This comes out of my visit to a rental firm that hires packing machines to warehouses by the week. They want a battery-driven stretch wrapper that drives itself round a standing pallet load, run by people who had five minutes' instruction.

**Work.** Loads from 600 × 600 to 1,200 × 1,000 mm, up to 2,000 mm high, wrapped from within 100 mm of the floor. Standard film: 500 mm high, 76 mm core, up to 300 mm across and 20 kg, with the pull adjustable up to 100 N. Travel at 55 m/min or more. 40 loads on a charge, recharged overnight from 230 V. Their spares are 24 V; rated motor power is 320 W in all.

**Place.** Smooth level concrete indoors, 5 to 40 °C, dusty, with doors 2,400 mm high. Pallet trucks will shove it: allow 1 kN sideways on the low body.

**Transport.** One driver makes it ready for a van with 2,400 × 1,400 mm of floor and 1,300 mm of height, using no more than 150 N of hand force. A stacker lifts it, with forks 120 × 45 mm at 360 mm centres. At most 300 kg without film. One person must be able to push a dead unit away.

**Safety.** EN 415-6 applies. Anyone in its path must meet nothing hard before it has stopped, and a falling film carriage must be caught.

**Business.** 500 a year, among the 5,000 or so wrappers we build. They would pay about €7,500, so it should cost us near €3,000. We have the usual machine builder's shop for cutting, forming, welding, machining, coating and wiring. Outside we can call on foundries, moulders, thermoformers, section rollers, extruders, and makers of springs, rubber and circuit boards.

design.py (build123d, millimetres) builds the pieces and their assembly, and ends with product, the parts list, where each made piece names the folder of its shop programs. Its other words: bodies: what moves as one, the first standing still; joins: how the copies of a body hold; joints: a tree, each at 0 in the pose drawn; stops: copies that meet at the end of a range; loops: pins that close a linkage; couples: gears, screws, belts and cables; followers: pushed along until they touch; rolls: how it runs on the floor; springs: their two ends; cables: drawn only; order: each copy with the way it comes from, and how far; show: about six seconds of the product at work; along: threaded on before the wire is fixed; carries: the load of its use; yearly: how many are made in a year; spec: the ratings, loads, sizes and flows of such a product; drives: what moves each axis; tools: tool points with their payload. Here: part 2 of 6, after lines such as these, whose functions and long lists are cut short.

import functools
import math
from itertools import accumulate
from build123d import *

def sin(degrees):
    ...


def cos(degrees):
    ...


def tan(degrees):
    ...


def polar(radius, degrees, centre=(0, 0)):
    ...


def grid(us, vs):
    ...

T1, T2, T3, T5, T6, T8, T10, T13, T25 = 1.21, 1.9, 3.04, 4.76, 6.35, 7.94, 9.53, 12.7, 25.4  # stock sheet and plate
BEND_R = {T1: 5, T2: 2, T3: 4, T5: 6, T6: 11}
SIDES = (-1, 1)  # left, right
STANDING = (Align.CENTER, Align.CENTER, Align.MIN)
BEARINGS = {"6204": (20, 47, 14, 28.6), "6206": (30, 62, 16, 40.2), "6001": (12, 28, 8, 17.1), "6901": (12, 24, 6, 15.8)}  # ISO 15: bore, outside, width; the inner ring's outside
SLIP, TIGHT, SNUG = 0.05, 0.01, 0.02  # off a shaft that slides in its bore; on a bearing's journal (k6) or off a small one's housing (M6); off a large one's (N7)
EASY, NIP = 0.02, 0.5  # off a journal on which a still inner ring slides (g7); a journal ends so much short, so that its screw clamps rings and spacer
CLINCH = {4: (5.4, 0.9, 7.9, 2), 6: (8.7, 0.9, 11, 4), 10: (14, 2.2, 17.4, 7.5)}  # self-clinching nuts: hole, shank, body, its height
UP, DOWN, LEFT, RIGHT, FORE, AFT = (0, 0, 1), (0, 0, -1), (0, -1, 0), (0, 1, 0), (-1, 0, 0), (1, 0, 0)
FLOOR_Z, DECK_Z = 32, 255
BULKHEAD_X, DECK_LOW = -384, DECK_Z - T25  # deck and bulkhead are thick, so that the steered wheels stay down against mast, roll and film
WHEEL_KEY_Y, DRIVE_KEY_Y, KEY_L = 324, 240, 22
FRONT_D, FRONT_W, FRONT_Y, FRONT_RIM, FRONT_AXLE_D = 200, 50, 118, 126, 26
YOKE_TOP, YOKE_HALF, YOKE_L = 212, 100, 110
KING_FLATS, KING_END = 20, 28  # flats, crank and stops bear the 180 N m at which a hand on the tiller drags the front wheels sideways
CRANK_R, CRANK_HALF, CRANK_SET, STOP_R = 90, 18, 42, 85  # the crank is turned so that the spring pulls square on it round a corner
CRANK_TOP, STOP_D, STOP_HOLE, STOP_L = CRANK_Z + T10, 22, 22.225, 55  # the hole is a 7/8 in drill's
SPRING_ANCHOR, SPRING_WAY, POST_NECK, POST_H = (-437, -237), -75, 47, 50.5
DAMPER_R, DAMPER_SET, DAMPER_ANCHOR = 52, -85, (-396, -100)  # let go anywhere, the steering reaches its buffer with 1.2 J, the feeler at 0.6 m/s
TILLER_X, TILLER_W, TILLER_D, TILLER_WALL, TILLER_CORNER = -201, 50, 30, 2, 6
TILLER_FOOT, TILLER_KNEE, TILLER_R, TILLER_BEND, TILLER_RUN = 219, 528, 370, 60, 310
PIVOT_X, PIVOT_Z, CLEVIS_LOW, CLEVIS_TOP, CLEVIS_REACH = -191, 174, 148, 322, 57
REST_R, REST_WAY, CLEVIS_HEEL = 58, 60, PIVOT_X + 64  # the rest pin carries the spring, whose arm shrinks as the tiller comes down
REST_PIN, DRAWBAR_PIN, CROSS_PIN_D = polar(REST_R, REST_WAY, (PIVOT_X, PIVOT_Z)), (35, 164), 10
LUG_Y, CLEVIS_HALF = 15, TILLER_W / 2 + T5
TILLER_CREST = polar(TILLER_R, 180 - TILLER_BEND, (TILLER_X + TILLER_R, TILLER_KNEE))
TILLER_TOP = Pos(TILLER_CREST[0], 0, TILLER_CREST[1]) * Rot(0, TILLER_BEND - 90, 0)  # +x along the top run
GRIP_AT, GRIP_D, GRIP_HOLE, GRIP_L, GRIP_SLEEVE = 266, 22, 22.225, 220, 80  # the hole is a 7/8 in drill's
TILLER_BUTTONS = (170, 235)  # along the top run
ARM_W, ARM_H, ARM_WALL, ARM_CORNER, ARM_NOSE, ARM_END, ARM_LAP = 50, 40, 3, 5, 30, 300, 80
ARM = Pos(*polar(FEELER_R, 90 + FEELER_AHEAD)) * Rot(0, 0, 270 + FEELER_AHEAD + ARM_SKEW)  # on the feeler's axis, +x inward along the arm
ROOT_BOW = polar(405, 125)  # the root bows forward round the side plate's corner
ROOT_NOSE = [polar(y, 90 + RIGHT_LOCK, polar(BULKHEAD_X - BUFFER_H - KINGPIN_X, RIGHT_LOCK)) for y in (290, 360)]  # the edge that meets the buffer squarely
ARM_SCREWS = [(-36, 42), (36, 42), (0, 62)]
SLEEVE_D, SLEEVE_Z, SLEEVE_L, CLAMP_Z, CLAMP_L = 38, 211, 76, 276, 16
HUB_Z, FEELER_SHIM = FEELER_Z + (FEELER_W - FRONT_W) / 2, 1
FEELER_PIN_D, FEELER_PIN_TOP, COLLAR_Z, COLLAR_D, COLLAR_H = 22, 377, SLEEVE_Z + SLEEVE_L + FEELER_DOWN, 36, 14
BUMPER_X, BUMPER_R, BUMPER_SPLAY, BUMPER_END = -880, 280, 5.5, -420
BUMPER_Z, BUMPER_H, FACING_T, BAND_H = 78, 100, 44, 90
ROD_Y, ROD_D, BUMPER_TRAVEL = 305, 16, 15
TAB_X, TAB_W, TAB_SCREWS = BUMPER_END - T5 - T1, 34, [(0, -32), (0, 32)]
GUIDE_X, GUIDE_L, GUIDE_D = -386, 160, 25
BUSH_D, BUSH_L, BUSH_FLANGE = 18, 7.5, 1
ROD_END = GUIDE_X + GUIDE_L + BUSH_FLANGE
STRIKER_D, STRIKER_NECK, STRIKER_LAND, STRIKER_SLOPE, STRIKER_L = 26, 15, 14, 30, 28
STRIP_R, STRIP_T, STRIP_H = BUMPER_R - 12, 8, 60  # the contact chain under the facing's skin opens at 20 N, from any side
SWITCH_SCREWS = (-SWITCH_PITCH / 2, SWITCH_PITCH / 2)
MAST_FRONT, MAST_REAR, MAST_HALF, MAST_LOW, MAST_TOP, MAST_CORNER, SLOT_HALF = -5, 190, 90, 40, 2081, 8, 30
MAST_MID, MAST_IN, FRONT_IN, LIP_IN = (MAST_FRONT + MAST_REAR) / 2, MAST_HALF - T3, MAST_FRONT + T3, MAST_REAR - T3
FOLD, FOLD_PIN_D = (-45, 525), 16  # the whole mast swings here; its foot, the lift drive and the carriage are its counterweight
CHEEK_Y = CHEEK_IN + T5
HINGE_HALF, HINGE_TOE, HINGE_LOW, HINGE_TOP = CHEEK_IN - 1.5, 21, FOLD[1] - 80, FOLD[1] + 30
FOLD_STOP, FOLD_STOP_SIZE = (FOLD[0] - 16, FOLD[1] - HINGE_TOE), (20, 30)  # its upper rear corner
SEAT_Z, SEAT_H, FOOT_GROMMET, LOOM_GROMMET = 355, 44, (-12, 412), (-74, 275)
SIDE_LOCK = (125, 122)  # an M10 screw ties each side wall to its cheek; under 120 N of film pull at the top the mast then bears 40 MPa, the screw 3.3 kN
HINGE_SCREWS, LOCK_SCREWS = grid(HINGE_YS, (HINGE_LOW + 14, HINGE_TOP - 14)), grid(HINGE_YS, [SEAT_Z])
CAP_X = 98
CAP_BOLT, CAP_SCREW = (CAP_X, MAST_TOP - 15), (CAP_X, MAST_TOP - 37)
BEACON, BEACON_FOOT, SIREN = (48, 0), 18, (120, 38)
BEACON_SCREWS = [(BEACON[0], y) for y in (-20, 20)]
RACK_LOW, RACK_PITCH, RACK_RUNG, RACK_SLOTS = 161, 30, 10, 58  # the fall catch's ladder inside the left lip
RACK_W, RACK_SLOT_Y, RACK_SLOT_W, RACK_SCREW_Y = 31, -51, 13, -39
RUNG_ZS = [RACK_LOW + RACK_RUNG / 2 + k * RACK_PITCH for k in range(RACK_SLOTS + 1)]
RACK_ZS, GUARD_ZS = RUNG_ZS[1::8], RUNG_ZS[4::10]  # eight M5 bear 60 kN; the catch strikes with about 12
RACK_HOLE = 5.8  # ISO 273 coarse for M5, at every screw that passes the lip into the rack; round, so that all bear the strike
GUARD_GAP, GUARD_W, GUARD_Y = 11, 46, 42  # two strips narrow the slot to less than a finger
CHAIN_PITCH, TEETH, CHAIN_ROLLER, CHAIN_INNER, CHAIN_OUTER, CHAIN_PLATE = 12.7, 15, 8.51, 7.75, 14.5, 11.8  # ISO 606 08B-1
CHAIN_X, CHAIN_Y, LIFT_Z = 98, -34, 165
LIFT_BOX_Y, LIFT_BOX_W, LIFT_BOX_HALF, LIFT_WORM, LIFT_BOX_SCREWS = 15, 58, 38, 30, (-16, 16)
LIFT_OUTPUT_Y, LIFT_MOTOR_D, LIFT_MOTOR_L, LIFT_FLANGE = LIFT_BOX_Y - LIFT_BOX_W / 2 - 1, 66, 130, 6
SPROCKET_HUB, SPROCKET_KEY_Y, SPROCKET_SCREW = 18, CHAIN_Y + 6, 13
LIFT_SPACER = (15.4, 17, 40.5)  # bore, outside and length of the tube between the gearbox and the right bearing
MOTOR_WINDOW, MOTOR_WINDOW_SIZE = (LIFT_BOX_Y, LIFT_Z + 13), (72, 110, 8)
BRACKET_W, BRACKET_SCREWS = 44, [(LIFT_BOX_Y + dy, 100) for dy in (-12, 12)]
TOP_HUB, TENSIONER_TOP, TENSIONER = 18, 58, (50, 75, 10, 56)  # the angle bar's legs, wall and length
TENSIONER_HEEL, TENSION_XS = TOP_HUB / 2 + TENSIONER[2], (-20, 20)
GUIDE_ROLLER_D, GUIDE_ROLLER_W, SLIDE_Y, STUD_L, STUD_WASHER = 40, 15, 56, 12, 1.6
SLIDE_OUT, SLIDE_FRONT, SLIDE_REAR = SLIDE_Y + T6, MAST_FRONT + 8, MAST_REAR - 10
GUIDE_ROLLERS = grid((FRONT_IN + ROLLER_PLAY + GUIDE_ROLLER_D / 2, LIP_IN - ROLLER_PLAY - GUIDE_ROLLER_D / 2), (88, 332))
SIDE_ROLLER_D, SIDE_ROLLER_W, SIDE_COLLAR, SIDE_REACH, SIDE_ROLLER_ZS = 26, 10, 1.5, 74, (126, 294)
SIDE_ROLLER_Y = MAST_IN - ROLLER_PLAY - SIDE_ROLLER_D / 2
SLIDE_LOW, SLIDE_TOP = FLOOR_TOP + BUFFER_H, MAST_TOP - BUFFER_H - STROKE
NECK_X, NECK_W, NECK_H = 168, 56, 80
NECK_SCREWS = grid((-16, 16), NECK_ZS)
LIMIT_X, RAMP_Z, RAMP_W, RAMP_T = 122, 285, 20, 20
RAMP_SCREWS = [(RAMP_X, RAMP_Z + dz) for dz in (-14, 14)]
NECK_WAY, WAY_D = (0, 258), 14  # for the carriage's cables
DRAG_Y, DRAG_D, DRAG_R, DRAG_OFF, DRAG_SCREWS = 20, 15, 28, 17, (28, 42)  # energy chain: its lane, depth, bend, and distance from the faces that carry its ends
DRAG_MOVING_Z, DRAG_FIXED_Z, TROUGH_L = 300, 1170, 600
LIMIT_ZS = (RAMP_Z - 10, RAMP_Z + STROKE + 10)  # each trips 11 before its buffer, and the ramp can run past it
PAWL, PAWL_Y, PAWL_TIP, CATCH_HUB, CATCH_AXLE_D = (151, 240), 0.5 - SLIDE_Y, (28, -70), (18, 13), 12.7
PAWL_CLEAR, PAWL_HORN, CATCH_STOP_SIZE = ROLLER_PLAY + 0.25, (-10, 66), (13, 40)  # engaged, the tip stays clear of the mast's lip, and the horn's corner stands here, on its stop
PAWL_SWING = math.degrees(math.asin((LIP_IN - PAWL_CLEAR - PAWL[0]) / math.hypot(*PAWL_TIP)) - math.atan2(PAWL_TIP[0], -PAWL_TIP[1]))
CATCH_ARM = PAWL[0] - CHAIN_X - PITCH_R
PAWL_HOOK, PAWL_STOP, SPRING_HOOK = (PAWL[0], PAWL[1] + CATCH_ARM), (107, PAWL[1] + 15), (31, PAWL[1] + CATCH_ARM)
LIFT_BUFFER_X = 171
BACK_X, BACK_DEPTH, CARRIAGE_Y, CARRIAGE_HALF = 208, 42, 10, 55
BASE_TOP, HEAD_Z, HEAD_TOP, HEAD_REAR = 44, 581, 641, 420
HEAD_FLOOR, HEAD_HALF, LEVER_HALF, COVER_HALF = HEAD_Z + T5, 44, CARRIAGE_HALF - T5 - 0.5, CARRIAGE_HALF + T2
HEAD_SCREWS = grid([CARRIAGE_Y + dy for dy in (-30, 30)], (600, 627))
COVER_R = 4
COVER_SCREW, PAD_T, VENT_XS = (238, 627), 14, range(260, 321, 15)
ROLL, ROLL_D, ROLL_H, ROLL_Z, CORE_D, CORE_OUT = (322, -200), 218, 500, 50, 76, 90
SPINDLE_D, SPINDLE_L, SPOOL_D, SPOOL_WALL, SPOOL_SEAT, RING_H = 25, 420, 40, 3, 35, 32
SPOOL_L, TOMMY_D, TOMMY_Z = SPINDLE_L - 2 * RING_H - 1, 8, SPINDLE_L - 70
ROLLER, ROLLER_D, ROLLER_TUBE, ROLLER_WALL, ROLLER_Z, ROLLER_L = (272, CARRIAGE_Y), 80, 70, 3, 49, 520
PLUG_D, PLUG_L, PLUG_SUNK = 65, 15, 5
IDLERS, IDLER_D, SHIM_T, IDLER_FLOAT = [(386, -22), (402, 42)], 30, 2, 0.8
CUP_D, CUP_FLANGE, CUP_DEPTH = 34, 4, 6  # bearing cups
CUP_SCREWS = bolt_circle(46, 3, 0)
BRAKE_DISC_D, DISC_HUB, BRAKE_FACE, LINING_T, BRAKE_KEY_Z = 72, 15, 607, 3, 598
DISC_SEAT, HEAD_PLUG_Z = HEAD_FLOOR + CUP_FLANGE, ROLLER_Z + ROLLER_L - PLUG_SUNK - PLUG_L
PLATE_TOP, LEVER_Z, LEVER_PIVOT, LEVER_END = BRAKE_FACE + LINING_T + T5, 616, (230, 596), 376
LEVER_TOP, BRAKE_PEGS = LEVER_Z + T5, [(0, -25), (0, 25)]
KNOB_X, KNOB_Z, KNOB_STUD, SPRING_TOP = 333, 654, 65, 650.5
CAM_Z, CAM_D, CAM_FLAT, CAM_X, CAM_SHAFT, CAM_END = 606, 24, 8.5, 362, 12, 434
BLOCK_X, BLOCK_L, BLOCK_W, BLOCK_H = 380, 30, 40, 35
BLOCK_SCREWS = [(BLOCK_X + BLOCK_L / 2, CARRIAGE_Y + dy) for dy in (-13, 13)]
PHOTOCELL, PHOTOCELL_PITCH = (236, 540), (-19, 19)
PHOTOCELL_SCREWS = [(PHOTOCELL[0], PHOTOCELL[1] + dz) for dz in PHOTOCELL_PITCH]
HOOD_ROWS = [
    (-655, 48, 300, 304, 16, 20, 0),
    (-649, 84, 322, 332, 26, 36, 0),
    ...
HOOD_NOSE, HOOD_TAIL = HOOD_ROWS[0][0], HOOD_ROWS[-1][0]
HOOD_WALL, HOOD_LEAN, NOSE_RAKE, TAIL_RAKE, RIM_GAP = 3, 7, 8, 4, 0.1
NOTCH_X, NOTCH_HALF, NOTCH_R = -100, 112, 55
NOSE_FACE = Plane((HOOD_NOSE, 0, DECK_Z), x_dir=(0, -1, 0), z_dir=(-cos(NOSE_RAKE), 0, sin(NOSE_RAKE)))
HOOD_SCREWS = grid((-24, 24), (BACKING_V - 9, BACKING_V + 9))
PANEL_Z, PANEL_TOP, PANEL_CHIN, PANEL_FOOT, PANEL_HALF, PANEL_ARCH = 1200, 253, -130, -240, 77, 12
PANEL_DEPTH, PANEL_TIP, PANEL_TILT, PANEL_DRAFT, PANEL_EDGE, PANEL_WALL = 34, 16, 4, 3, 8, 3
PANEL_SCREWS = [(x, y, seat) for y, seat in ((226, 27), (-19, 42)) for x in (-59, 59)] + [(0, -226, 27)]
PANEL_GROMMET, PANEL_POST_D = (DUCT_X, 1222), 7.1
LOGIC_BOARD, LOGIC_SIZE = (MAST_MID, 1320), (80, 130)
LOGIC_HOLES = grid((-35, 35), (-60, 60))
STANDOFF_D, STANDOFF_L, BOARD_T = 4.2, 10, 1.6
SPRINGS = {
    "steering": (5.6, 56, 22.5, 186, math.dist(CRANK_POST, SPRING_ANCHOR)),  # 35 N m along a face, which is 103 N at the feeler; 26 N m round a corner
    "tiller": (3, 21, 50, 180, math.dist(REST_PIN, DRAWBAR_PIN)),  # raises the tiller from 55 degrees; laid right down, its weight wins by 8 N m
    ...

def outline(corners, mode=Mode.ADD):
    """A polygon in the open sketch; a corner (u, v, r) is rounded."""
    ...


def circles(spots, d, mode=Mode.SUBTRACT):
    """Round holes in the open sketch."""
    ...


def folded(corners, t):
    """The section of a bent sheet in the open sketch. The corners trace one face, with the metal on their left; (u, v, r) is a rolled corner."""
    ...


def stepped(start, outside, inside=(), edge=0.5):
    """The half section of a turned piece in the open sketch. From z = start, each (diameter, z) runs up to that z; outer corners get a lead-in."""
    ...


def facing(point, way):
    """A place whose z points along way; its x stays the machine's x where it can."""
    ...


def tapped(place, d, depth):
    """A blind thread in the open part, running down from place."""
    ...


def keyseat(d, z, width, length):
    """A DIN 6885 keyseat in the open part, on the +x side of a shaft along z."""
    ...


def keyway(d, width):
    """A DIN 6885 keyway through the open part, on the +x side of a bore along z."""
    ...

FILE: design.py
def make_tiller_bush():
    flange = CLEVIS_HALF - T5 - LUG_Y - T8 / 2 - 0.3
    with BuildPart() as part:
        with BuildSketch(Plane.XZ):
            stepped(-T8, [(BUSH_D + 0.08, 0), (24, flange)], [(FOLD_PIN_D + 0.1, flange)])
        revolve(axis=Axis.Z)
    return part.part


def make_cross_pin():
    with BuildPart() as part:
        Cylinder(CROSS_PIN_D / 2, 2 * CLEVIS_HALF)
    return part.part


def make_steering_crank():
    """Sits on the kingpin's flats. The long arm takes the spring and meets the left stop, the short one takes the damper."""
    with BuildPart() as part:
        with BuildSketch():
            Circle(KING_END / 2 + 0.1)
            Rectangle(KING_FLATS + 0.2, KING_END + 1, rotation=-CRANK_SET, mode=Mode.INTERSECT)
        eye = extrude(amount=T10, mode=Mode.PRIVATE)
        with BuildSketch():
            Circle(25)
            outline([(0, -CRANK_HALF), (CRANK_R + 18, -CRANK_HALF, 14), (CRANK_R + 18, CRANK_HALF, 14), (0, CRANK_HALF)])
            circles([(CRANK_R, 0)], 8)
            with Locations(Rot(0, 0, DAMPER_SET - CRANK_SET)):
                outline([(0, -CRANK_HALF), (DAMPER_R + 10, -9, 9), (DAMPER_R + 10, 9, 9), (0, CRANK_HALF)])
                circles([(DAMPER_R, 0)], 6)
        extrude(amount=T10)
        add(eye, mode=Mode.SUBTRACT)
    return part.part


def make_steering_stop():
    return tube(STOP_D, 0, STOP_L)


def make_damper_post():
    with BuildPart() as part:
        Cylinder(STOP_D / 2, STOP_L, align=STANDING)
        tapped(Pos(0, 0, STOP_L), 6, 14)
    return part.part


def make_spring_post():
    with BuildPart() as part:
        with BuildSketch(Plane.XZ):
            stepped(0, [(24, 2 * POST_NECK - POST_H), (13, POST_H)], [(8.4, POST_H)])
        revolve(axis=Axis.Z)
    return part.part


def make_clevis_cheek():
    """Its heel works the tiller switch, and passes under the deck at full lock."""
    front, rear, heel = TILLER_X - TILLER_D / 2 - T8, TILLER_X + CLEVIS_REACH, CLEVIS_HEEL
    with BuildPart() as part:
        with BuildSketch(Plane.XZ):
            outline([(front, CLEVIS_LOW), (heel, CLEVIS_LOW, 30), (heel, DECK_LOW - 4, 10), (rear, DECK_LOW - 4, 4), (rear, CLEVIS_TOP, 30), (front, CLEVIS_TOP)])
            circles([(PIVOT_X, PIVOT_Z)], FOLD_PIN_D + 0.2)
            circles([REST_PIN], CROSS_PIN_D + 0.2)
        extrude(amount=T5 / 2, both=True)
    return part.part


def make_clevis_web():
    """Closes the clevis in front, and stops the lowered tiller."""
    with BuildPart() as part:
        Box(T8, 2 * (CLEVIS_HALF - T5), CLEVIS_TOP - CLEVIS_LOW, align=STANDING)
    return part.part


def make_tiller():
    with BuildPart() as part:
        with BuildLine(Plane.XZ) as path:
            Line((TILLER_X, TILLER_FOOT), (TILLER_X, TILLER_KNEE))
            TangentArc((TILLER_X, TILLER_KNEE), TILLER_CREST, tangent=(0, 1))
            Line(TILLER_CREST, polar(TILLER_RUN, 90 - TILLER_BEND, TILLER_CREST))
        with BuildSketch(Plane((TILLER_X, 0, TILLER_FOOT))):
            RectangleRounded(TILLER_D, TILLER_W, TILLER_CORNER)
            RectangleRounded(TILLER_D - 2 * TILLER_WALL, TILLER_W - 2 * TILLER_WALL, TILLER_CORNER - TILLER_WALL, mode=Mode.SUBTRACT)
        sweep(path=path.wire())
        with Locations(TILLER_TOP * facing((GRIP_AT, 0, 0), RIGHT)):
            Cylinder(GRIP_HOLE / 2, TILLER_W, mode=Mode.SUBTRACT)
        with Locations(*[TILLER_TOP * Pos(x, 0, TILLER_D / 2) for x in TILLER_BUTTONS]):
            Cylinder(8.25, 3 * TILLER_WALL, mode=Mode.SUBTRACT)
    return part.part


def make_tiller_foot():
    """Closes the tube, and takes the grommet that grips the buttons' lead."""
    with BuildPart() as part:
        with BuildSketch():
            RectangleRounded(TILLER_D, TILLER_W, TILLER_CORNER)
            circles([(0, 0)], WAY_D)
        extrude(amount=T5)
    return part.part


def tube(outside, inside, length):
    with BuildPart() as part:
        Cylinder(outside / 2, length, align=STANDING)
        if inside:
            Hole(inside / 2)
    return part.part


def make_grip_bar():
    return tube(GRIP_D, GRIP_D - 2 * TILLER_WALL, GRIP_L)


def headed_pin(length):
    with BuildPart() as part:
        with BuildSketch(Plane.XZ):
            stepped(-4, [(22, 0), (FOLD_PIN_D - SLIP, length)])
        revolve(axis=Axis.Z)
        tapped(Pos(0, 0, length), 8, 19)
    return part.part


def make_tiller_pin():
    return headed_pin(2 * CLEVIS_HALF)


def tapped_rod(d, length, thread, depth, journals=()):
    """Bright bar, tapped at both ends. journals, for rings that slide on: (bearing bore, length) at its low end, then at its high end."""
    steps = [(bore - EASY, reach) for bore, reach in journals[:1]] + [(d, length - sum(reach for _, reach in journals[1:]))] + [(bore - EASY, length) for bore, _ in journals[1:]]
    with BuildPart() as part:
        with BuildSketch(Plane.XZ):
            stepped(0, steps)
        revolve(axis=Axis.Z)
        tapped(facing((0, 0, 0), DOWN), thread, depth)
        tapped(Pos(0, 0, length), thread, depth)
    return part.part


def make_fold_pin():
    return tapped_rod(FOLD_PIN_D, 2 * CHEEK_Y, 8, 19)


def make_feeler_root():
    """Bolted on the yoke; passes between the wheel and the deck, and meets the buffer at right lock."""
    along = lambda x, y: tuple((ARM * Pos(x, y)).position)[:2]
    half, end = ARM_W / 2 + 7, ARM_END - ARM_LAP
    with BuildPart() as part:
        with BuildSketch():
            outline([(*along(end, -half), 5), (*ROOT_BOW, 120), (-YOKE_L / 2, 28, 8), (YOKE_L / 2 + 8, 28, 8), *[(*corner, 40) for corner in ROOT_NOSE],
                     (*along(ARM_END + 12, half), 10), (*along(end, half), 5)])
            circles(ARM_SCREWS, 9)
        extrude(amount=T10)
    return part.part


def make_feeler_arm():
    with BuildPart() as part:
        with BuildSketch(Plane.YZ.offset(-ARM_NOSE)):
            RectangleRounded(ARM_W, ARM_H, ARM_CORNER)
            RectangleRounded(ARM_W - 2 * ARM_WALL, ARM_H - 2 * ARM_WALL, ARM_CORNER - ARM_WALL, mode=Mode.SUBTRACT)
        extrude(amount=ARM_NOSE + ARM_END)
        Hole(SLEEVE_D / 2 + 0.1)
    return part.part


def make_feeler_sleeve():
    with BuildPart() as part:
        with BuildSketch(Plane.XZ):
            stepped(0, [(SLEEVE_D, SLEEVE_L)], [(FEELER_PIN_D + 0.2, SLEEVE_L)])
        revolve(axis=Axis.Z)
        with Locations(facing((0, 0, CLAMP_Z - SLEEVE_Z), FORE)):
            Cylinder(4, SLEEVE_D, align=STANDING, mode=Mode.SUBTRACT)
    return part.part


def make_feeler_pin():
    return tapped_rod(FEELER_PIN_D, FEELER_PIN_TOP - HUB_Z - NIP, 8, 19, [(20, FRONT_W + FEELER_SHIM - NIP)])


# ---------------------------------------------------------------- bumper
def hoop(radius, end):
    """Corners of a line round the bumper at that radius, from its right end to its left."""
    y = radius / cos(BUMPER_SPLAY) + (end - BUMPER_X) * tan(BUMPER_SPLAY)
    return [(end, y), (BUMPER_X - radius / sin(BUMPER_SPLAY), 0, radius), (end, -y)]


STRIP_LEAD = hoop(STRIP_R, TAB_X - 25)[0]


def make_bumper_band():
    """With the carriage up, on a floor of friction 0.6 to 0.4, the machine stops in
    160 to 200 from 50 m/min, and in 215 to 269 from the 58 to which the controller holds it; the hoop can give way by 301."""
    right, nose, left = hoop(BUMPER_R - FACING_T, TAB_X)
    with BuildPart() as part:
        with BuildSketch():
            folded([(TAB_X, ROD_Y + TAB_W / 2), right, (*nose[:2], nose[2] - T1), left, (TAB_X, -ROD_Y - TAB_W / 2)], T1)
        extrude(amount=BAND_H / 2, both=True)
        with Locations(*[facing((TAB_X, s * ROD_Y, z), AFT) for s in SIDES for _, z in TAB_SCREWS]):
            Cylinder(2.75, 3 * T1, mode=Mode.SUBTRACT)
    return part.part


def tab_plate(screw_d, rod_d=0):
    with BuildPart() as part:
        with BuildSketch(Plane.YZ):
            RectangleRounded(TAB_W, BAND_H, 4)
            circles(TAB_SCREWS, screw_d)
            if rod_d:
                circles([(0, 0)], rod_d)
        extrude(amount=-T5)
    return part.part


def make_bumper_foot():
    return tab_plate(5.5, 10.3)


def make_bumper_clamp():
    return tab_plate(5)


def make_bumper_rod():
    length = ROD_END - BUMPER_END
    with BuildPart() as part:
        with BuildSketch(Plane.XZ):
            stepped(-3, [(10, 0), (19, GUIDE_X - BUSH_FLANGE - BUMPER_TRAVEL - BUMPER_END), (ROD_D - 0.2, length)])
        revolve(axis=Axis.Z)
        tapped(Pos(0, 0, length), 8, 19)
    return part.part


def make_bumper_guide():
    return bored_tube(GUIDE_D, ROD_D + 1, GUIDE_L, BUSH_D, BUSH_L + 1.5)


def make_bumper_striker():
    """Keeps the rod in its guide. As the bumper is pushed in, the cone forces the switch's contacts open."""
    land, neck, bore = STRIKER_D / 2, STRIKER_NECK / 2, 4.2
    with BuildPart() as part:
        with BuildSketch(Plane.XZ):
            outline([(bore + 0.5, 0), (land - 0.5, 0), (land, 0.5), (land, STRIKER_LAND), (neck, STRIKER_LAND + (land - neck) / tan(STRIKER_SLOPE)),
                     (neck, STRIKER_L), (bore + 0.5, STRIKER_L), (bore, STRIKER_L - 0.5), (bore, 0.5)])
        revolve(axis=Axis.Z)
    return part.part


# ---------------------------------------------------------------- mast and lift
def make_mast():
    """The lipped channel in whose folds the slide runs; it opens to the rear."""
    with BuildPart() as part:
        with BuildSketch(Plane.XY.offset(MAST_LOW)):
            folded([(MAST_REAR, SLOT_HALF), (MAST_REAR, MAST_HALF), (MAST_FRONT, MAST_HALF, MAST_CORNER), (MAST_FRONT, -MAST_HALF, MAST_CORNER),
                    (MAST_REAR, -MAST_HALF), (MAST_REAR, -SLOT_HALF)], T3)
        extrude(amount=MAST_TOP - MAST_LOW)
        with BuildSketch(Plane.YZ.offset(MAST_REAR)):
            for y, zs, d in ((-GUARD_Y, GUARD_ZS, RACK_HOLE), (GUARD_Y, GUARD_ZS, CLINCH[4][0]), (RACK_SCREW_Y, RACK_ZS, RACK_HOLE)):
                circles(grid([y], zs), d, Mode.ADD)
        extrude(amount=-T3, mode=Mode.SUBTRACT)
        with BuildSketch(Plane.XZ):
            circles([CAP_BOLT], 9, Mode.ADD)
            circles([CAP_SCREW], 6.6, Mode.ADD)
            circles([SIDE_LOCK], CLINCH[10][0], Mode.ADD)
            with Locations((CHAIN_X, LIFT_Z)):
                Circle(CUP_D / 2 + 0.15)
                circles(CUP_SCREWS, 4, Mode.ADD)
        extrude(amount=MAST_HALF, both=True, mode=Mode.SUBTRACT)
        with BuildSketch(Plane.XZ):
            circles([(MAST_MID + x, PANEL_Z + y) for x, y, _ in PANEL_SCREWS], PANEL_POST_D, Mode.ADD)
            circles([(LOGIC_BOARD[0] + x, LOGIC_BOARD[1] + y) for x, y in LOGIC_HOLES], STANDOFF_D, Mode.ADD)
            circles([PANEL_GROMMET], 32, Mode.ADD)
        extrude(amount=MAST_HALF, mode=Mode.SUBTRACT)
        with BuildSketch(Plane.XZ):
            circles([(LIMIT_X, z + dz) for z in LIMIT_ZS for dz in SWITCH_SCREWS], 4.5, Mode.ADD)
        extrude(amount=-MAST_HALF, mode=Mode.SUBTRACT)
        with BuildSketch(Plane.YZ.offset(MAST_FRONT)):
            circles(HINGE_SCREWS + LOCK_SCREWS, 9, Mode.ADD)
            circles([FOOT_GROMMET], 32, Mode.ADD)
            circles(BRACKET_SCREWS, 7, Mode.ADD)
            circles([(DRAG_Y, DRAG_FIXED_Z + dz) for dz in DRAG_SCREWS], 5, Mode.ADD)
            with Locations(MOTOR_WINDOW):
                RectangleRounded(*MOTOR_WINDOW_SIZE)
        extrude(amount=T3, mode=Mode.SUBTRACT)
    return part.part


def make_mast_hinge():
    toe = FOLD[0] - HINGE_TOE
    with BuildPart() as part:
        with BuildSketch(Plane.XY.offset(HINGE_LOW)):
            folded([(toe, -HINGE_HALF), (MAST_FRONT, -HINGE_HALF), (MAST_FRONT, HINGE_HALF), (toe, HINGE_HALF)], T6)
        extrude(amount=HINGE_TOP - HINGE_LOW)
        with BuildSketch(Plane.XZ):
            outline([(toe, FOLD[1] - 5), (toe, HINGE_LOW), (FOLD[0], HINGE_LOW), (FOLD[0], FOLD[1] - 35, 10)])
            circles([FOLD], FOLD_PIN_D + 0.3, Mode.ADD)
        extrude(amount=HINGE_HALF, both=True, mode=Mode.SUBTRACT)
        with BuildSketch(Plane.YZ.offset(MAST_FRONT)):
            circles(HINGE_SCREWS, 9, Mode.ADD)
        extrude(amount=-T6, mode=Mode.SUBTRACT)
    return part.part


def make_hinge_backing():
    """Inside the mast's front wall; takes the hinge's and the lock screws, and spreads the folded mast's 160 N m."""
    low = SEAT_Z - SEAT_H / 2
    with BuildPart() as part:
        with BuildSketch(Plane.YZ):
            with Locations((0, (low + HINGE_TOP) / 2)):
                RectangleRounded(2 * SLIDE_Y - 7, HINGE_TOP - low, 8)
                RectangleRounded(64, HINGE_TOP - low - 56, 8, mode=Mode.SUBTRACT)
            circles(HINGE_SCREWS + LOCK_SCREWS, 8)
        extrude(amount=T8)
    return part.part


def make_fold_stop():
    with BuildPart() as part:
        with BuildSketch(Plane.XZ):
            Rectangle(*FOLD_STOP_SIZE, align=Align.MAX)
        extrude(amount=T10 / 2, both=True)
    return part.part


def make_mast_guard():
    """y = 0 is the middle of the slot. It comes off over the heads of the rack's screws."""
    with BuildPart() as part:
        with BuildSketch(Plane.YZ):
            with Locations(((GUARD_GAP + GUARD_W) / 2, (MAST_LOW + MAST_TOP) / 2)):
                RectangleRounded(GUARD_W, MAST_TOP - MAST_LOW, 3)
            circles(grid([GUARD_Y], GUARD_ZS), 5)
            circles(grid([-RACK_SCREW_Y], RACK_ZS), 11)
        extrude(amount=T2 / 2, both=True)
    return part.part


def make_mast_rack():
    with BuildPart() as part:
        with BuildSketch(Plane.YZ):
            with Locations((-SLOT_HALF - 1, RACK_LOW)):
                Rectangle(RACK_W, RACK_SLOTS * RACK_PITCH + RACK_RUNG, align=(Align.MAX, Align.MIN))
            with Locations(*[(RACK_SLOT_Y, z + RACK_PITCH / 2) for z in RUNG_ZS[:-1]]):
                Rectangle(RACK_SLOT_W, RACK_PITCH - RACK_RUNG, mode=Mode.SUBTRACT)
            circles(grid([RACK_SCREW_Y], RACK_ZS), 5)
            circles(grid([-GUARD_Y], GUARD_ZS), 4)
        extrude(amount=T5, dir=FORE)
    return part.part


def make_mast_cap():
    """Lies on the mast's end; two tabs reach down inside it."""
    drop, front, back = CAP_SCREW[1] - MAST_TOP - 9, MAST_CORNER + T3, BEND_R[T3] + T3
    with BuildPart() as part:
        with BuildSketch():
            outline([(MAST_FRONT, -MAST_HALF, front), (MAST_REAR, -MAST_HALF, back), (MAST_REAR, MAST_HALF, back), (MAST_FRONT, MAST_HALF, front)])
            with Locations(*[(CAP_X, s * MAST_HALF) for s in SIDES]):
                Rectangle(50, 36, mode=Mode.SUBTRACT)
        extrude(amount=T5)
        with BuildSketch(Plane.YZ.offset(CAP_X)):
            folded([(MAST_IN, drop), (MAST_IN, T5), (-MAST_IN, T5), (-MAST_IN, drop)], T5)
        extrude(amount=20, both=True)
        with BuildSketch():
            for spots, d in (([BEACON], 14), (BEACON_SCREWS, 4.5), ([SIREN], 22.3), ([(CHAIN_X + dx, CHAIN_Y) for dx in TENSION_XS], 9), ([(LIFT_BUFFER_X, 0)], 8)):
                circles(spots, d, Mode.ADD)
        extrude(amount=T5, mode=Mode.SUBTRACT)
        for (x, z), d in ((CAP_BOLT, 8), (CAP_SCREW, 5)):
            with Locations(facing((x, 0, z - MAST_TOP), RIGHT)):
                Hole(d / 2)
    return part.part


def make_chain_tensioner():
    """Angle bar that hangs the top sprocket from the cap; the origin is its heel."""
    reach, drop, wall, length = TENSIONER
    with BuildPart() as part:
        with BuildSketch(Plane.YZ):
            Rectangle(reach, wall, align=Align.MIN)
            Rectangle(wall, drop, align=Align.MIN)
        extrude(amount=length / 2, both=True)
        with Locations(*[(x, TENSIONER_HEEL) for x in TENSION_XS]):
            Hole(4)
        with Locations(facing((0, 0, TENSIONER_TOP), RIGHT)):
            Hole(5)
    return part.part


def make_lift_shaft():
    """Runs in both sides of the mast, and carries sprocket and gearbox; z is the machine's y."""
    end = MAST_HALF + CUP_FLANGE
    shoulder = end - BEARINGS["6001"][2]
    with BuildPart() as part:
        with BuildSketch(Plane.XZ):
            stepped(-end, [(12 + TIGHT, -shoulder), (20, LIFT_OUTPUT_Y), (15 - SLIP, shoulder), (12 + TIGHT, end)])
        revolve(axis=Axis.Z)
        keyseat(20, SPROCKET_KEY_Y, 6, KEY_L)
        keyseat(15, LIFT_BOX_Y, 5, KEY_L)
        tapped(Pos(0, 0, end), 5, 10)  # DIN 332 centre hole
    return part.part


def make_lift_spacer():
    bore, outside, length = LIFT_SPACER
    with BuildPart() as part:
        Cylinder(outside / 2, length, align=STANDING)
        Hole(bore / 2)
    return part.part


def make_torque_bracket():
    """Ties the lift's gearbox to the mast's front wall; y = 0 is the gearbox's middle."""
    top, (_, z) = LIFT_Z - LIFT_BOX_HALF, BRACKET_SCREWS[0]
    with BuildPart() as part:
        with BuildSketch(Plane.XZ):
            folded([(CHAIN_X + 28, top), (FRONT_IN, top), (FRONT_IN, z - 14)], T5)
        extrude(amount=BRACKET_W / 2, both=True)
        with Locations(*[(CHAIN_X + dx, 0, top) for dx in LIFT_BOX_SCREWS]):
            Hole(3.5)
        with Locations(*[facing((FRONT_IN, y - LIFT_BOX_Y, z), FORE) for y, _ in BRACKET_SCREWS]):
            Hole(3)
    return part.part


def make_bearing_cup():
    """Flanged seat of a 6001 bearing; z = 0 is the flange's underside."""
    _, seat, width, _ = BEARINGS["6001"]
    with BuildPart() as part:
        with BuildSketch(Plane.XZ):
            stepped(-CUP_DEPTH, [(CUP_D, 0), (56, CUP_FLANGE)], [(25, CUP_FLANGE - width), (seat - TIGHT, CUP_FLANGE)])
        revolve(axis=Axis.Z)
        with Locations(*CUP_SCREWS):
            Hole(2.25)
    return part.part

def make_slide_side():
    """Slotted from below to pass over the lift shaft, and notched for the side rollers."""
    with BuildPart() as part:
        with BuildSketch(Plane.XZ):
            outline([(SLIDE_FRONT, SLIDE_LOW, 12), (CHAIN_X - 18, SLIDE_LOW, 5), (CHAIN_X - 18, LIFT_Z + 20, 15), (CHAIN_X + 18, LIFT_Z + 20, 15),
                     (CHAIN_X + 18, SLIDE_LOW, 5), (SLIDE_REAR, SLIDE_LOW, 12), (SLIDE_REAR, SLIDE_TOP, 12), (SLIDE_FRONT, SLIDE_TOP, 12)])
            with Locations((42, 198)):
                RectangleRounded(42, 96, 15, mode=Mode.SUBTRACT)
            with Locations(*grid([MAST_MID + s * (SIDE_REACH + 10) for s in SIDES], SIDE_ROLLER_ZS)):
                RectangleRounded(20, 22, 2, mode=Mode.SUBTRACT)
            circles(GUIDE_ROLLERS, 8)
            circles(RAMP_SCREWS, 5.5)
            circles([PAWL], CATCH_HUB[1])
            circles([PAWL_STOP], 6)
            circles([SPRING_HOOK], 4)
        extrude(amount=T6 / 2, both=True)
    return part.part


def make_roller_lug():
    """Stands on the slide's side; the origin is the side roller's axis, by which the welding jig holds it."""
    foot = SLIDE_OUT - SIDE_ROLLER_Y
    with BuildPart() as part:
        with BuildSketch(Plane.YZ):
            outline([(foot, -15), (11, -15, 8), (11, 15, 8), (foot, 15)])
            circles([(0, 0)], 8.1)
        extrude(amount=T5 / 2, both=True)
    return part.part


def make_slide_tie():
    """Joins the slide's sides ahead of the chain, and carries the energy chain's moving end."""
    with BuildPart() as part:
        with BuildSketch(Plane.YZ):
            outline([(-SLIDE_Y, DRAG_MOVING_Z), (SLIDE_Y, DRAG_MOVING_Z), (SLIDE_Y, SLIDE_TOP), (-SLIDE_Y, SLIDE_TOP)])
            circles([(DRAG_Y, DRAG_MOVING_Z + dz) for dz in DRAG_SCREWS], 5)
        extrude(amount=-T5)
    return part.part


def make_slide_web():
    """Its two tongues carry the necks, with which they meet the buffers; the pawl reaches through the notch, and pliers to the chain's links."""
    low, high, half = SLIDE_LOW + 36, SLIDE_TOP - 34, NECK_W / 2
    right = [(half, SLIDE_LOW, 3), (half, low, 5), (SLIDE_Y, low), (SLIDE_Y, high), (half, high, 5), (half, SLIDE_TOP, 3)]
    left = [(-y, *rest) for y, *rest in right[::-1]]
    notch = [(y - SLIDE_Y, PAWL[1] + z, *r) for y, z, *r in ((0, 27), (40, 27, 5), (40, -27, 5), (14, -27, 3), (14, -98, 3), (0, -98))]
    with BuildPart() as part:
        with BuildSketch(Plane.YZ):
            outline(right + left[:2] + notch + left[2:])
            circles([NECK_WAY], WAY_D)
        extrude(amount=-T5)
    return part.part


def make_slide_neck():
    """Reaches out between the slot's guards."""
    with BuildPart() as part:
        Box(BACK_X - T8 - NECK_X, T8, NECK_H, align=(Align.MIN, Align.CENTER, Align.CENTER))
    return part.part


def make_neck_flange():
    with BuildPart() as part:
        with BuildSketch(Plane.YZ):
            RectangleRounded(NECK_W, NECK_H, 8)
            circles([(y, 0) for y, _ in NECK_SCREWS[::2]], 8)
        extrude(amount=-T8)
    return part.part


def make_switch_ramp():
    """Presses a limit switch from the side."""
    half = RAMP_W / 2
    with BuildPart() as part:
        with BuildSketch(Plane.XZ):
            outline([(-half, -33, 2), (half - 6, -33, 2), (half, -15), (half, 15), (half - 6, 33, 2), (-half, 33, 2)])
            circles([(0, z - RAMP_Z) for _, z in RAMP_SCREWS], 5)
        extrude(amount=-RAMP_T)
    return part.part


def make_guide_roller():
    tread, width = GUIDE_ROLLER_D / 2, GUIDE_ROLLER_W
    with BuildPart() as part:
        with BuildSketch(Plane.XZ):
            outline([(5.1, 0), (tread - 1, 0), (tread, 1), (tread, width - 1), (tread - 1, width),
                     (9, width), (8.5, width - 0.5), (8.5, STUD_L - 0.3), (5.1, STUD_L - 0.3)])
        revolve(axis=Axis.Z)
    return part.part


def make_catch_pawl():
    """The taut chain holds its tail on the pawl stop. If the chain goes slack, the spring swings its leg into the rack and its horn onto the catch stop;
    the sole then lies level on a rung, so a 12 kN strike puts 7 kN on that stop and no thrust on the mast's lip."""
    horn = polar(PAWL_HORN[1], 90 - PAWL_SWING, polar(PAWL_HORN[0], -PAWL_SWING))
    with BuildPart() as part:
        with BuildSketch(Plane.XZ):
            outline([(-52, 10, 6), (-52, -10, 6), (-18, -14, 8), (*polar(15, 180 - PAWL_SWING, PAWL_TIP), 3), PAWL_TIP, (16, 12, 16), (11, 24, 10), (11, horn[1], 3), (*horn, 2),
                     polar(CATCH_STOP_SIZE[1] / 2 + 1, 270 - PAWL_SWING, horn), (-26, 10, 6)])
            circles([(0, 0)], CATCH_HUB[0] + 0.2)
        extrude(amount=-T10)
    return part.part


def make_catch_stop():
    """Welded inside the slide's left side."""
    with BuildPart() as part:
        with BuildSketch(Plane.XZ):
            Rectangle(*CATCH_STOP_SIZE, align=(Align.MAX, Align.CENTER))
        extrude(amount=-T10)
    return part.part


def make_chain_anchor():
    """The carriage hangs on this arm of the catch. Its end takes the pins of two ISO 606 08B-1 connecting links."""
    end, half = -CATCH_ARM - CHAIN_PLATE / 2, (CHAIN_PITCH + CHAIN_PLATE) / 2
    with BuildPart() as part:
        with BuildSketch(Plane.XZ):
            outline([(end, half, 6), (end, -half, 6), (16, -18, 15), (16, 18, 15)])
            circles([(0, 0)], CATCH_HUB[0] + 0.2)
            circles([(-CATCH_ARM, s * CHAIN_PITCH / 2) for s in SIDES], 4.5)
        extrude(amount=T10 / 2, both=True)
    return part.part


def make_catch_crank():
    """Takes the catch's spring."""
    with BuildPart() as part:
        with BuildSketch(Plane.XZ):
            outline([(-CATCH_ARM - 8, 12, 10), (-CATCH_ARM - 8, -12, 10), (-3, -12), (-3, 12)])
            circles([(0, 0)], CATCH_HUB[0] + 0.2)
            circles([(-CATCH_ARM, 0)], 4)
        extrude(amount=-T6)
    return part.part


def make_catch_hub():
    return tube(*CATCH_HUB, -2 * PAWL_Y)


def make_catch_axle():
    """Passes through both sides of the slide; its screws only keep it there."""
    return tapped_rod(CATCH_AXLE_D, 2 * SLIDE_OUT, 6, 14)


# ---------------------------------------------------------------- film carriage; y = 0 is the middle of its head
def make_carriage_back():
    edge = BACK_X + BACK_DEPTH
    with BuildPart() as part:
        with BuildSketch(Plane.XY.offset(BASE_TOP)):
            folded([(edge, CARRIAGE_HALF), (BACK_X, CARRIAGE_HALF), (BACK_X, -CARRIAGE_HALF), (edge, -CARRIAGE_HALF)], T5)
        extrude(amount=HEAD_TOP - COVER_R - 2 - BASE_TOP)
        with BuildSketch(Plane.YZ.offset(BACK_X)):
            with Locations((-CARRIAGE_Y, 0)):
                circles(NECK_SCREWS, 9, Mode.ADD)
                circles(HEAD_SCREWS, 5, Mode.ADD)
                circles([NECK_WAY], WAY_D, Mode.ADD)
        extrude(amount=T5, mode=Mode.SUBTRACT)
        with BuildSketch(Plane.XZ):
            circles([LEVER_PIVOT], 8.2, Mode.ADD)
            circles([COVER_SCREW], 5, Mode.ADD)
        extrude(amount=CARRIAGE_HALF, both=True, mode=Mode.SUBTRACT)
        with BuildSketch(Plane.XZ):
            circles(PHOTOCELL_SCREWS, 4, Mode.ADD)
            circles([PHOTOCELL], WAY_D, Mode.ADD)
        extrude(amount=-CARRIAGE_HALF, mode=Mode.SUBTRACT)
    return part.part


def carriage_plan():
    """The outline of the carriage's base in the open sketch."""
    half, (x, y) = CARRIAGE_HALF + 6, ROLL
    outline([(BACK_X - 6, CARRIAGE_Y + half, 5), (BACK_X - 6, CARRIAGE_Y - half, 20), (x - 70, y), (x + 70, y), (HEAD_REAR + 2, CARRIAGE_Y - half, 20), (HEAD_REAR + 2, CARRIAGE_Y + half, 15)])
    return circles([ROLL], 210, Mode.ADD)


def make_carriage_base():
    with BuildPart() as part:
        with BuildSketch():
            carriage_plan()
            circles([ROLL], 10)
            circles(IDLERS, 6.6)
            with Locations(ROLLER):
                Circle(CUP_D / 2 + 0.15, mode=Mode.SUBTRACT)
                circles(CUP_SCREWS, 4)
        extrude(amount=-T8)
    return part.part


def make_head_plate():
    with BuildPart() as part:
        with BuildSketch(Plane.XZ):
            folded([(BACK_X + T5, HEAD_TOP - 5), (BACK_X + T5, HEAD_Z), (HEAD_REAR - 4, HEAD_Z)], T5)
        extrude(amount=HEAD_HALF, both=True)
        with BuildSketch(Plane((0, -CARRIAGE_Y, HEAD_Z))):
            for spots, d in (([ROLLER], CUP_D + 0.3), (IDLERS, 6.6), (BLOCK_SCREWS, 5)):
                circles(spots, d, Mode.ADD)
            with Locations(ROLLER):
                circles(CUP_SCREWS, 4, Mode.ADD)
        extrude(amount=T5, mode=Mode.SUBTRACT)
        with Locations(*[facing((BACK_X, y - CARRIAGE_Y, z), AFT) for y, z in HEAD_SCREWS]):
            Hole(2.75)
    return part.part


def make_head_cover():
    low, relief = HEAD_Z - 3, COVER_R + 4
    with BuildPart() as part:
        with BuildSketch(Plane.YZ.offset(BACK_X)):
            folded([(COVER_HALF, low), (COVER_HALF, HEAD_TOP, COVER_R), (-COVER_HALF, HEAD_TOP, COVER_R), (-COVER_HALF, low)], T2)
        extrude(amount=HEAD_REAR - BACK_X)
        with Locations((HEAD_REAR, 0, HEAD_TOP)):
            Box(2 * relief, 3 * COVER_HALF, 2 * relief, mode=Mode.SUBTRACT)
        with BuildSketch(Plane.XZ):
            folded([(HEAD_REAR, low), (HEAD_REAR, HEAD_TOP, COVER_R), (HEAD_REAR - 20, HEAD_TOP)], T2)
        extrude(amount=CARRIAGE_HALF - COVER_R - 0.5, both=True)
        for spot, way, d, length in (((KNOB_X, 0, HEAD_TOP), UP, 28, 8), ((ROLLER[0], 0, HEAD_TOP), UP, 16, 8), ((HEAD_REAR, 0, CAM_Z), AFT, 30, 8),
                                     ((COVER_SCREW[0], 0, COVER_SCREW[1]), RIGHT, 5.5, 3 * COVER_HALF)):
            with Locations(facing(spot, way)):
                Cylinder(d / 2, length, mode=Mode.SUBTRACT)
        with BuildSketch(Plane.XZ):
            with Locations(*grid(VENT_XS, [(low + HEAD_TOP) / 2 - 2])):
                SlotOverall(42, 6, rotation=90)  # air for the brake, on the right side
        extrude(amount=-COVER_HALF, mode=Mode.SUBTRACT)
    return part.part


def make_brake_lever():
    """The knob's spring presses its setting screw on the pressure plate; the cam lifts it."""
    front, low = LEVER_PIVOT[0] - 9, LEVER_PIVOT[1] - 9
    with BuildPart() as part:
        with BuildSketch(Plane.YZ.offset(front)):
            folded([(LEVER_HALF, low), (LEVER_HALF, LEVER_TOP), (-LEVER_HALF, LEVER_TOP), (-LEVER_HALF, low)], T5)
        extrude(amount=LEVER_END - front)
        with BuildSketch(Plane.XZ):
            circles([LEVER_PIVOT, *grid(VENT_XS, [LEVER_PIVOT[1]])], 8.2, Mode.ADD)
        extrude(amount=LEVER_HALF, both=True, mode=Mode.SUBTRACT)
        with BuildSketch(Plane.XY.offset(LEVER_Z)):
            circles([(KNOB_X, 0)], 11, Mode.ADD)
            with Locations((ROLLER[0], 0)):
                circles([(0, 0), *BRAKE_PEGS], 5, Mode.ADD)
        extrude(amount=T5, mode=Mode.SUBTRACT)
    return part.part


def make_pressure_plate():
    """Lies flat on the disc however the lever stands; two screw heads under the lever keep it from turning."""
    with BuildPart() as part:
        Cylinder(BRAKE_DISC_D / 2, T5, align=STANDING)
        with Locations(*BRAKE_PEGS):
            Hole(4.5)
    return part.part


def make_spring_cup():
    """Thrust washer and skirt under the knob; z = 0 lies on the spring."""
    with BuildPart() as part:
        with BuildSketch(Plane.XZ):
            stepped(-17, [(26, KNOB_Z - SPRING_TOP)], [(21, 0), (10, KNOB_Z - SPRING_TOP)])
        revolve(axis=Axis.Z)
    return part.part


def make_lever_pin():
    """Shut in between the sides of the head cover."""
    with BuildPart() as part:
        with BuildSketch(Plane.XZ):
            stepped(0.25 - CARRIAGE_HALF, [(8, CARRIAGE_HALF - 0.25)])
        revolve(axis=Axis.Z)
    return part.part


def make_brake_disc():
    """Thick enough to take the 4 to 7 kJ of a pallet with a rise of 35 K; z = 0 lies on the top bearing."""
    face, key = BRAKE_FACE - DISC_SEAT, BRAKE_KEY_Z - DISC_SEAT
    with BuildPart() as part:
        with BuildSketch(Plane.XZ):
            stepped(0, [(19, 3), (BRAKE_DISC_D, face)], [(12, face)])
        revolve(axis=Axis.Z)
        keyway(12, 4)
        with Locations(facing((0, 0, key), RIGHT)):
            Cylinder(2, DISC_HUB, align=STANDING, mode=Mode.SUBTRACT)
        with Locations(facing((0, DISC_HUB, key), RIGHT)):
            Cylinder(2.5, BRAKE_DISC_D, align=STANDING, mode=Mode.SUBTRACT)
    return part.part


def make_release_cam():
    with BuildPart() as part:
        with BuildSketch(Plane.XZ):
            stepped(0, [(CAM_D, BLOCK_X - CAM_X - 0.1), (CAM_SHAFT - SLIP, CAM_END - CAM_X)])
        revolve(axis=Axis.Z)
        with Locations((CAM_FLAT + 5, 0)):
            Box(10, CAM_D, BLOCK_X - CAM_X, align=STANDING, mode=Mode.SUBTRACT)
    return part.part


def make_cam_block():
    with BuildPart() as part:
        Box(BLOCK_L, BLOCK_W, BLOCK_H, align=STANDING)
        with Locations(facing((0, 0, CAM_Z - HEAD_FLOOR), AFT)):
            Hole(CAM_SHAFT / 2 + 0.05)
        with Locations(*[(0, y - CARRIAGE_Y) for _, y in BLOCK_SCREWS]):
            Hole(2.75)
    return part.part


def bored_tube(outside, inside, length, seat, depth):
    with BuildPart() as part:
        with BuildSketch(Plane.XZ):
            stepped(0, [(outside, length)], [(seat, depth), (inside, length - depth), (seat, length)])
        revolve(axis=Axis.Z)
    return part.part


def make_roller_tube():
    return bored_tube(ROLLER_TUBE, ROLLER_TUBE - 2 * ROLLER_WALL, ROLLER_L, PLUG_D, PLUG_SUNK + PLUG_L)


def make_roller_foot():
    """z = 0 is the plug's inner face."""
    shoulder = ROLLER_Z + PLUG_SUNK + PLUG_L - BASE_TOP - CUP_FLANGE
    with BuildPart() as part:
        with BuildSketch(Plane.XZ):
            stepped(0, [(PLUG_D + 0.09, PLUG_L), (16, shoulder), (12 + TIGHT, shoulder + BEARINGS["6001"][2])])
        revolve(axis=Axis.Z)
    return part.part


def make_roller_head():
    """z = 0 is the plug's inner face; the journal carries the brake disc."""
    seat = DISC_SEAT - HEAD_PLUG_Z
    with BuildPart() as part:
        with BuildSketch(Plane.XZ):
            stepped(0, [(PLUG_D + 0.09, PLUG_L), (16, seat - BEARINGS["6001"][2]), (12 + TIGHT, seat), (12 - SLIP, BRAKE_FACE - HEAD_PLUG_Z - 1)])
        revolve(axis=Axis.Z)
        keyseat(12, BRAKE_KEY_Z - HEAD_PLUG_Z, 4, 12)
    return part.part


def make_idler():
    _, seat, width, _ = BEARINGS["6901"]
    return bored_tube(IDLER_D, seat - 2, HEAD_Z - BASE_TOP - 2 * SHIM_T, seat - TIGHT, width)


def make_idler_axle():
    """The lower bearing locates the idler; the upper one floats on its journal, clear of shoulder and head plate."""
    return tapped_rod(14, HEAD_Z - BASE_TOP, 6, 14, [(12, SHIM_T + BEARINGS["6901"][2] + spare) for spare in (0, IDLER_FLOAT)])


def make_roll_spindle():
    """Screws onto a stud in the base."""
    rod = tapped_rod(SPINDLE_D, SPINDLE_L, 10, 22)
    with BuildPart() as part:
        add(rod)
        with Locations(facing((0, 0, TOMMY_Z), AFT)):
            Hole(TOMMY_D / 2)
    return part.part


def make_spool_foot():
    """The roll stands on its flange; the cone centres the 76 mm core."""
    ring, spigot, bore, flange = (CORE_D - 1) / 2, (SPOOL_SEAT + 0.09) / 2, SPINDLE_D / 2 + 0.15, ROLL_Z - BASE_TOP
    with BuildPart() as part:
        with BuildSketch(Plane.XZ):
            outline([(bore + 0.5, 0), (48, 0), (49, 1), (49, flange), (ring, flange), (ring, RING_H - 12), (ring - 7, RING_H), (spigot, RING_H),
                     (spigot, RING_H + 17), (spigot - 1, RING_H + 18), (bore, RING_H + 18), (bore, 0.5)])
        revolve(axis=Axis.Z)
    return part.part


def make_spool_head():
    ring, spigot, bore = (CORE_D - 1) / 2, (SPOOL_SEAT + 0.09) / 2, SPINDLE_D / 2 + 0.15
    with BuildPart() as part:
        with BuildSketch(Plane.XZ):
            outline([(bore + 0.5, -18), (spigot - 1, -18), (spigot, -17), (spigot, 0), (ring - 1, 0), (ring, 1), (ring, RING_H - 18), (ring - 12, RING_H), (bore, RING_H), (bore, -17.5)])
        revolve(axis=Axis.Z)
    return part.part


def make_spool_tube():
    return bored_tube(SPOOL_D, SPOOL_D - 2 * SPOOL_WALL, SPOOL_L, SPOOL_SEAT, 19)


# ---------------------------------------------------------------- springs, each drawn as a tube of its fitted length
def coil(name):
    wire, outer, _, _, fitted = SPRINGS[name]
    return tube(outer, outer - 2 * wire, fitted)


def make_steering_spring():
    return coil("steering")


def make_tiller_spring():
    return coil("tiller")


def make_catch_spring():
    return coil("catch")


def make_bumper_spring():
    return coil("bumper")


def make_brake_spring():
    return coil("brake")


# ---------------------------------------------------------------- hood and panel shell
def eased(rows, count):
    """Rows at even steps, on curves that pass through the given ones and never overshoot them."""
    steps = [math.sqrt(math.dist(a[:4], b[:4])) for a, b in zip(rows, rows[1:])]
    rates = [[(v - u) / h for u, v in zip(a, b)] for a, b, h in zip(rows, rows[1:], steps)]
    slopes = [rates[0], *([2 * p * q / (p + q) if p * q > 0 else 0 for p, q in zip(a, b)] for a, b in zip(rates, rates[1:])), rates[-1]]
    for i in range(count):
        s, k = i * sum(steps) / (count - 1), 0
        while k < len(steps) - 1 and s > steps[k]:
            s, k = s - steps[k], k + 1
        t, h = s / steps[k], steps[k]
        yield [(1 + 2 * t) * (1 - t) ** 2 * a + t * (1 - t) ** 2 * h * p + t * t * (3 - 2 * t) * b + t * t * (t - 1) * h * q
               for a, b, p, q in zip(rows[k], rows[k + 1], slopes[k], slopes[k + 1])]


def hood_section(x, half, shoulder, crown, blend, spine_half, spine_rise):
    """Points across the hood, rim to rim: leaning side, rounded shoulder, crowned top with its spine."""
    share = (x - HOOD_NOSE) / (HOOD_TAIL - HOOD_NOSE)
    rake = tan(NOSE_RAKE) * (1 - share) - tan(TAIL_RAKE) * share
    side = lambda z: Vector(0, half - (z - DECK_Z) * tan(HOOD_LEAN), z)
    corner = side(shoulder)

    def top(y):
        f = min(max((spine_half - y) / (0.6 * spine_half), 0), 1)
        return Vector(0, y, crown - (crown - shoulder) * (y / corner.Y) ** 2 + spine_rise * f * f * (3 - 2 * f))

    foot, start, end = side(DECK_Z - 10), side(shoulder - blend), top(corner.Y - blend)
    points = [foot + (start - foot) * t for t in (0, 0.3, 0.55, 0.75, 0.9)]
    points += [start * (1 - t) ** 2 + corner * 2 * t * (1 - t) + end * t * t for t in (0, 0.2, 0.4, 0.6, 0.8)]
    points += [top(end.Y * k / 14) for k in range(14, -1, -1)]
    points += [Vector(0, -p.Y, p.Z) for p in points[-2::-1]]
    return [Vector(x + (p.Z - DECK_Z) * rake, p.Y, p.Z) for p in points]


@functools.cache
def hood_body(wall=0.0):
    """The hood as a solid; with a wall, the room inside it."""
    grid = [hood_section(*row) for row in eased(HOOD_ROWS, 50)]
    middle = grid[len(grid) // 2]
    spacing = [0, *accumulate((b - a).length for a, b in zip(middle, middle[1:]))]
    last, rim = len(grid) - 1, len(middle) - 1
    ends = {0: Vector(cos(NOSE_RAKE), 0, -sin(NOSE_RAKE)), last: Vector(-cos(TAIL_RAKE), 0, -sin(TAIL_RAKE))}

    def inward(i, j):
        along = grid[min(i + 1, last)][j] - grid[max(i - 1, 0)][j]
        normal = along.cross(grid[i][min(j + 1, rim)] - grid[i][max(j - 1, 0)]).normalized()
        return (normal + ends[i]) / (1 + normal.dot(ends[i])) if i in ends else normal

    sections = [[p + inward(i, j) * wall for j, p in enumerate(row)] for i, row in enumerate(grid)]
    return Solid.make_loft([Wire([Edge.make_spline(s, parameters=spacing), Edge.make_line(s[-1], s[0])]) for s in sections])


def make_hood():
    """Vacuum-formed cover over batteries and drives, notched round the mast."""
    with BuildPart() as part:
        add(hood_body())
        split(bisect_by=Plane.XY.offset(DECK_Z + RIM_GAP))
        add(hood_body(HOOD_WALL), mode=Mode.SUBTRACT)
        with BuildSketch(Plane.XY.offset(DECK_Z - 20)):
            outline([(NOTCH_X, -NOTCH_HALF, NOTCH_R), (MAST_REAR, -NOTCH_HALF), (MAST_REAR, NOTCH_HALF), (NOTCH_X, NOTCH_HALF, NOTCH_R)])
        extrude(amount=400, mode=Mode.SUBTRACT)
        with BuildSketch(NOSE_FACE):
            circles(HOOD_SCREWS, 5.5, Mode.ADD)
        extrude(amount=8, both=True, mode=Mode.SUBTRACT)
    return part.part


@functools.cache
def panel_body(wall=0.0):
    """The panel as a solid, lying on the mast's side at z = 0 with its top toward +y; with a wall, the room inside it."""
    with BuildPart() as part:
        for z in (0, PANEL_DEPTH + 45):
            inset = wall + z * tan(PANEL_DRAFT)
            half, top = PANEL_HALF - inset, PANEL_TOP - inset
            with BuildSketch(Plane.XY.offset(z)) as plan:
                with BuildLine():
                    Line((half, PANEL_CHIN), (half, top - PANEL_ARCH))
                    ThreePointArc((half, top - PANEL_ARCH), (0, top), (-half, top - PANEL_ARCH))
                    Line((-half, top - PANEL_ARCH), (-half, PANEL_CHIN))
                    foot = PANEL_CHIN + (PANEL_FOOT + inset - PANEL_CHIN) * 4 / 3
                    Bezier((-half, PANEL_CHIN), (-half, foot), (half, foot), (half, PANEL_CHIN))
                make_face()
                fillet(plan.vertices().group_by(Axis.Y)[-1], 16 - inset)
        loft(ruled=True)
        face = lambda y: (y, PANEL_DEPTH - wall + (PANEL_TOP - y) * tan(PANEL_TILT))
        with BuildSketch(Plane.YZ):
            with BuildLine():
                tip = (PANEL_FOOT - 5, PANEL_TIP - 1.15 * wall)
                Polyline(tip, (tip[0], -5), (PANEL_TOP + 5, -5), face(PANEL_TOP + 5), face(PANEL_CHIN))
                TangentArc(face(PANEL_CHIN), tip, tangent=(-1, tan(PANEL_TILT)))
            make_face()
        extrude(amount=PANEL_HALF + 5, both=True, mode=Mode.INTERSECT)
        fillet([e for e in part.edges() if e.bounding_box().min.Z > 5], PANEL_EDGE - wall)
    return part.part
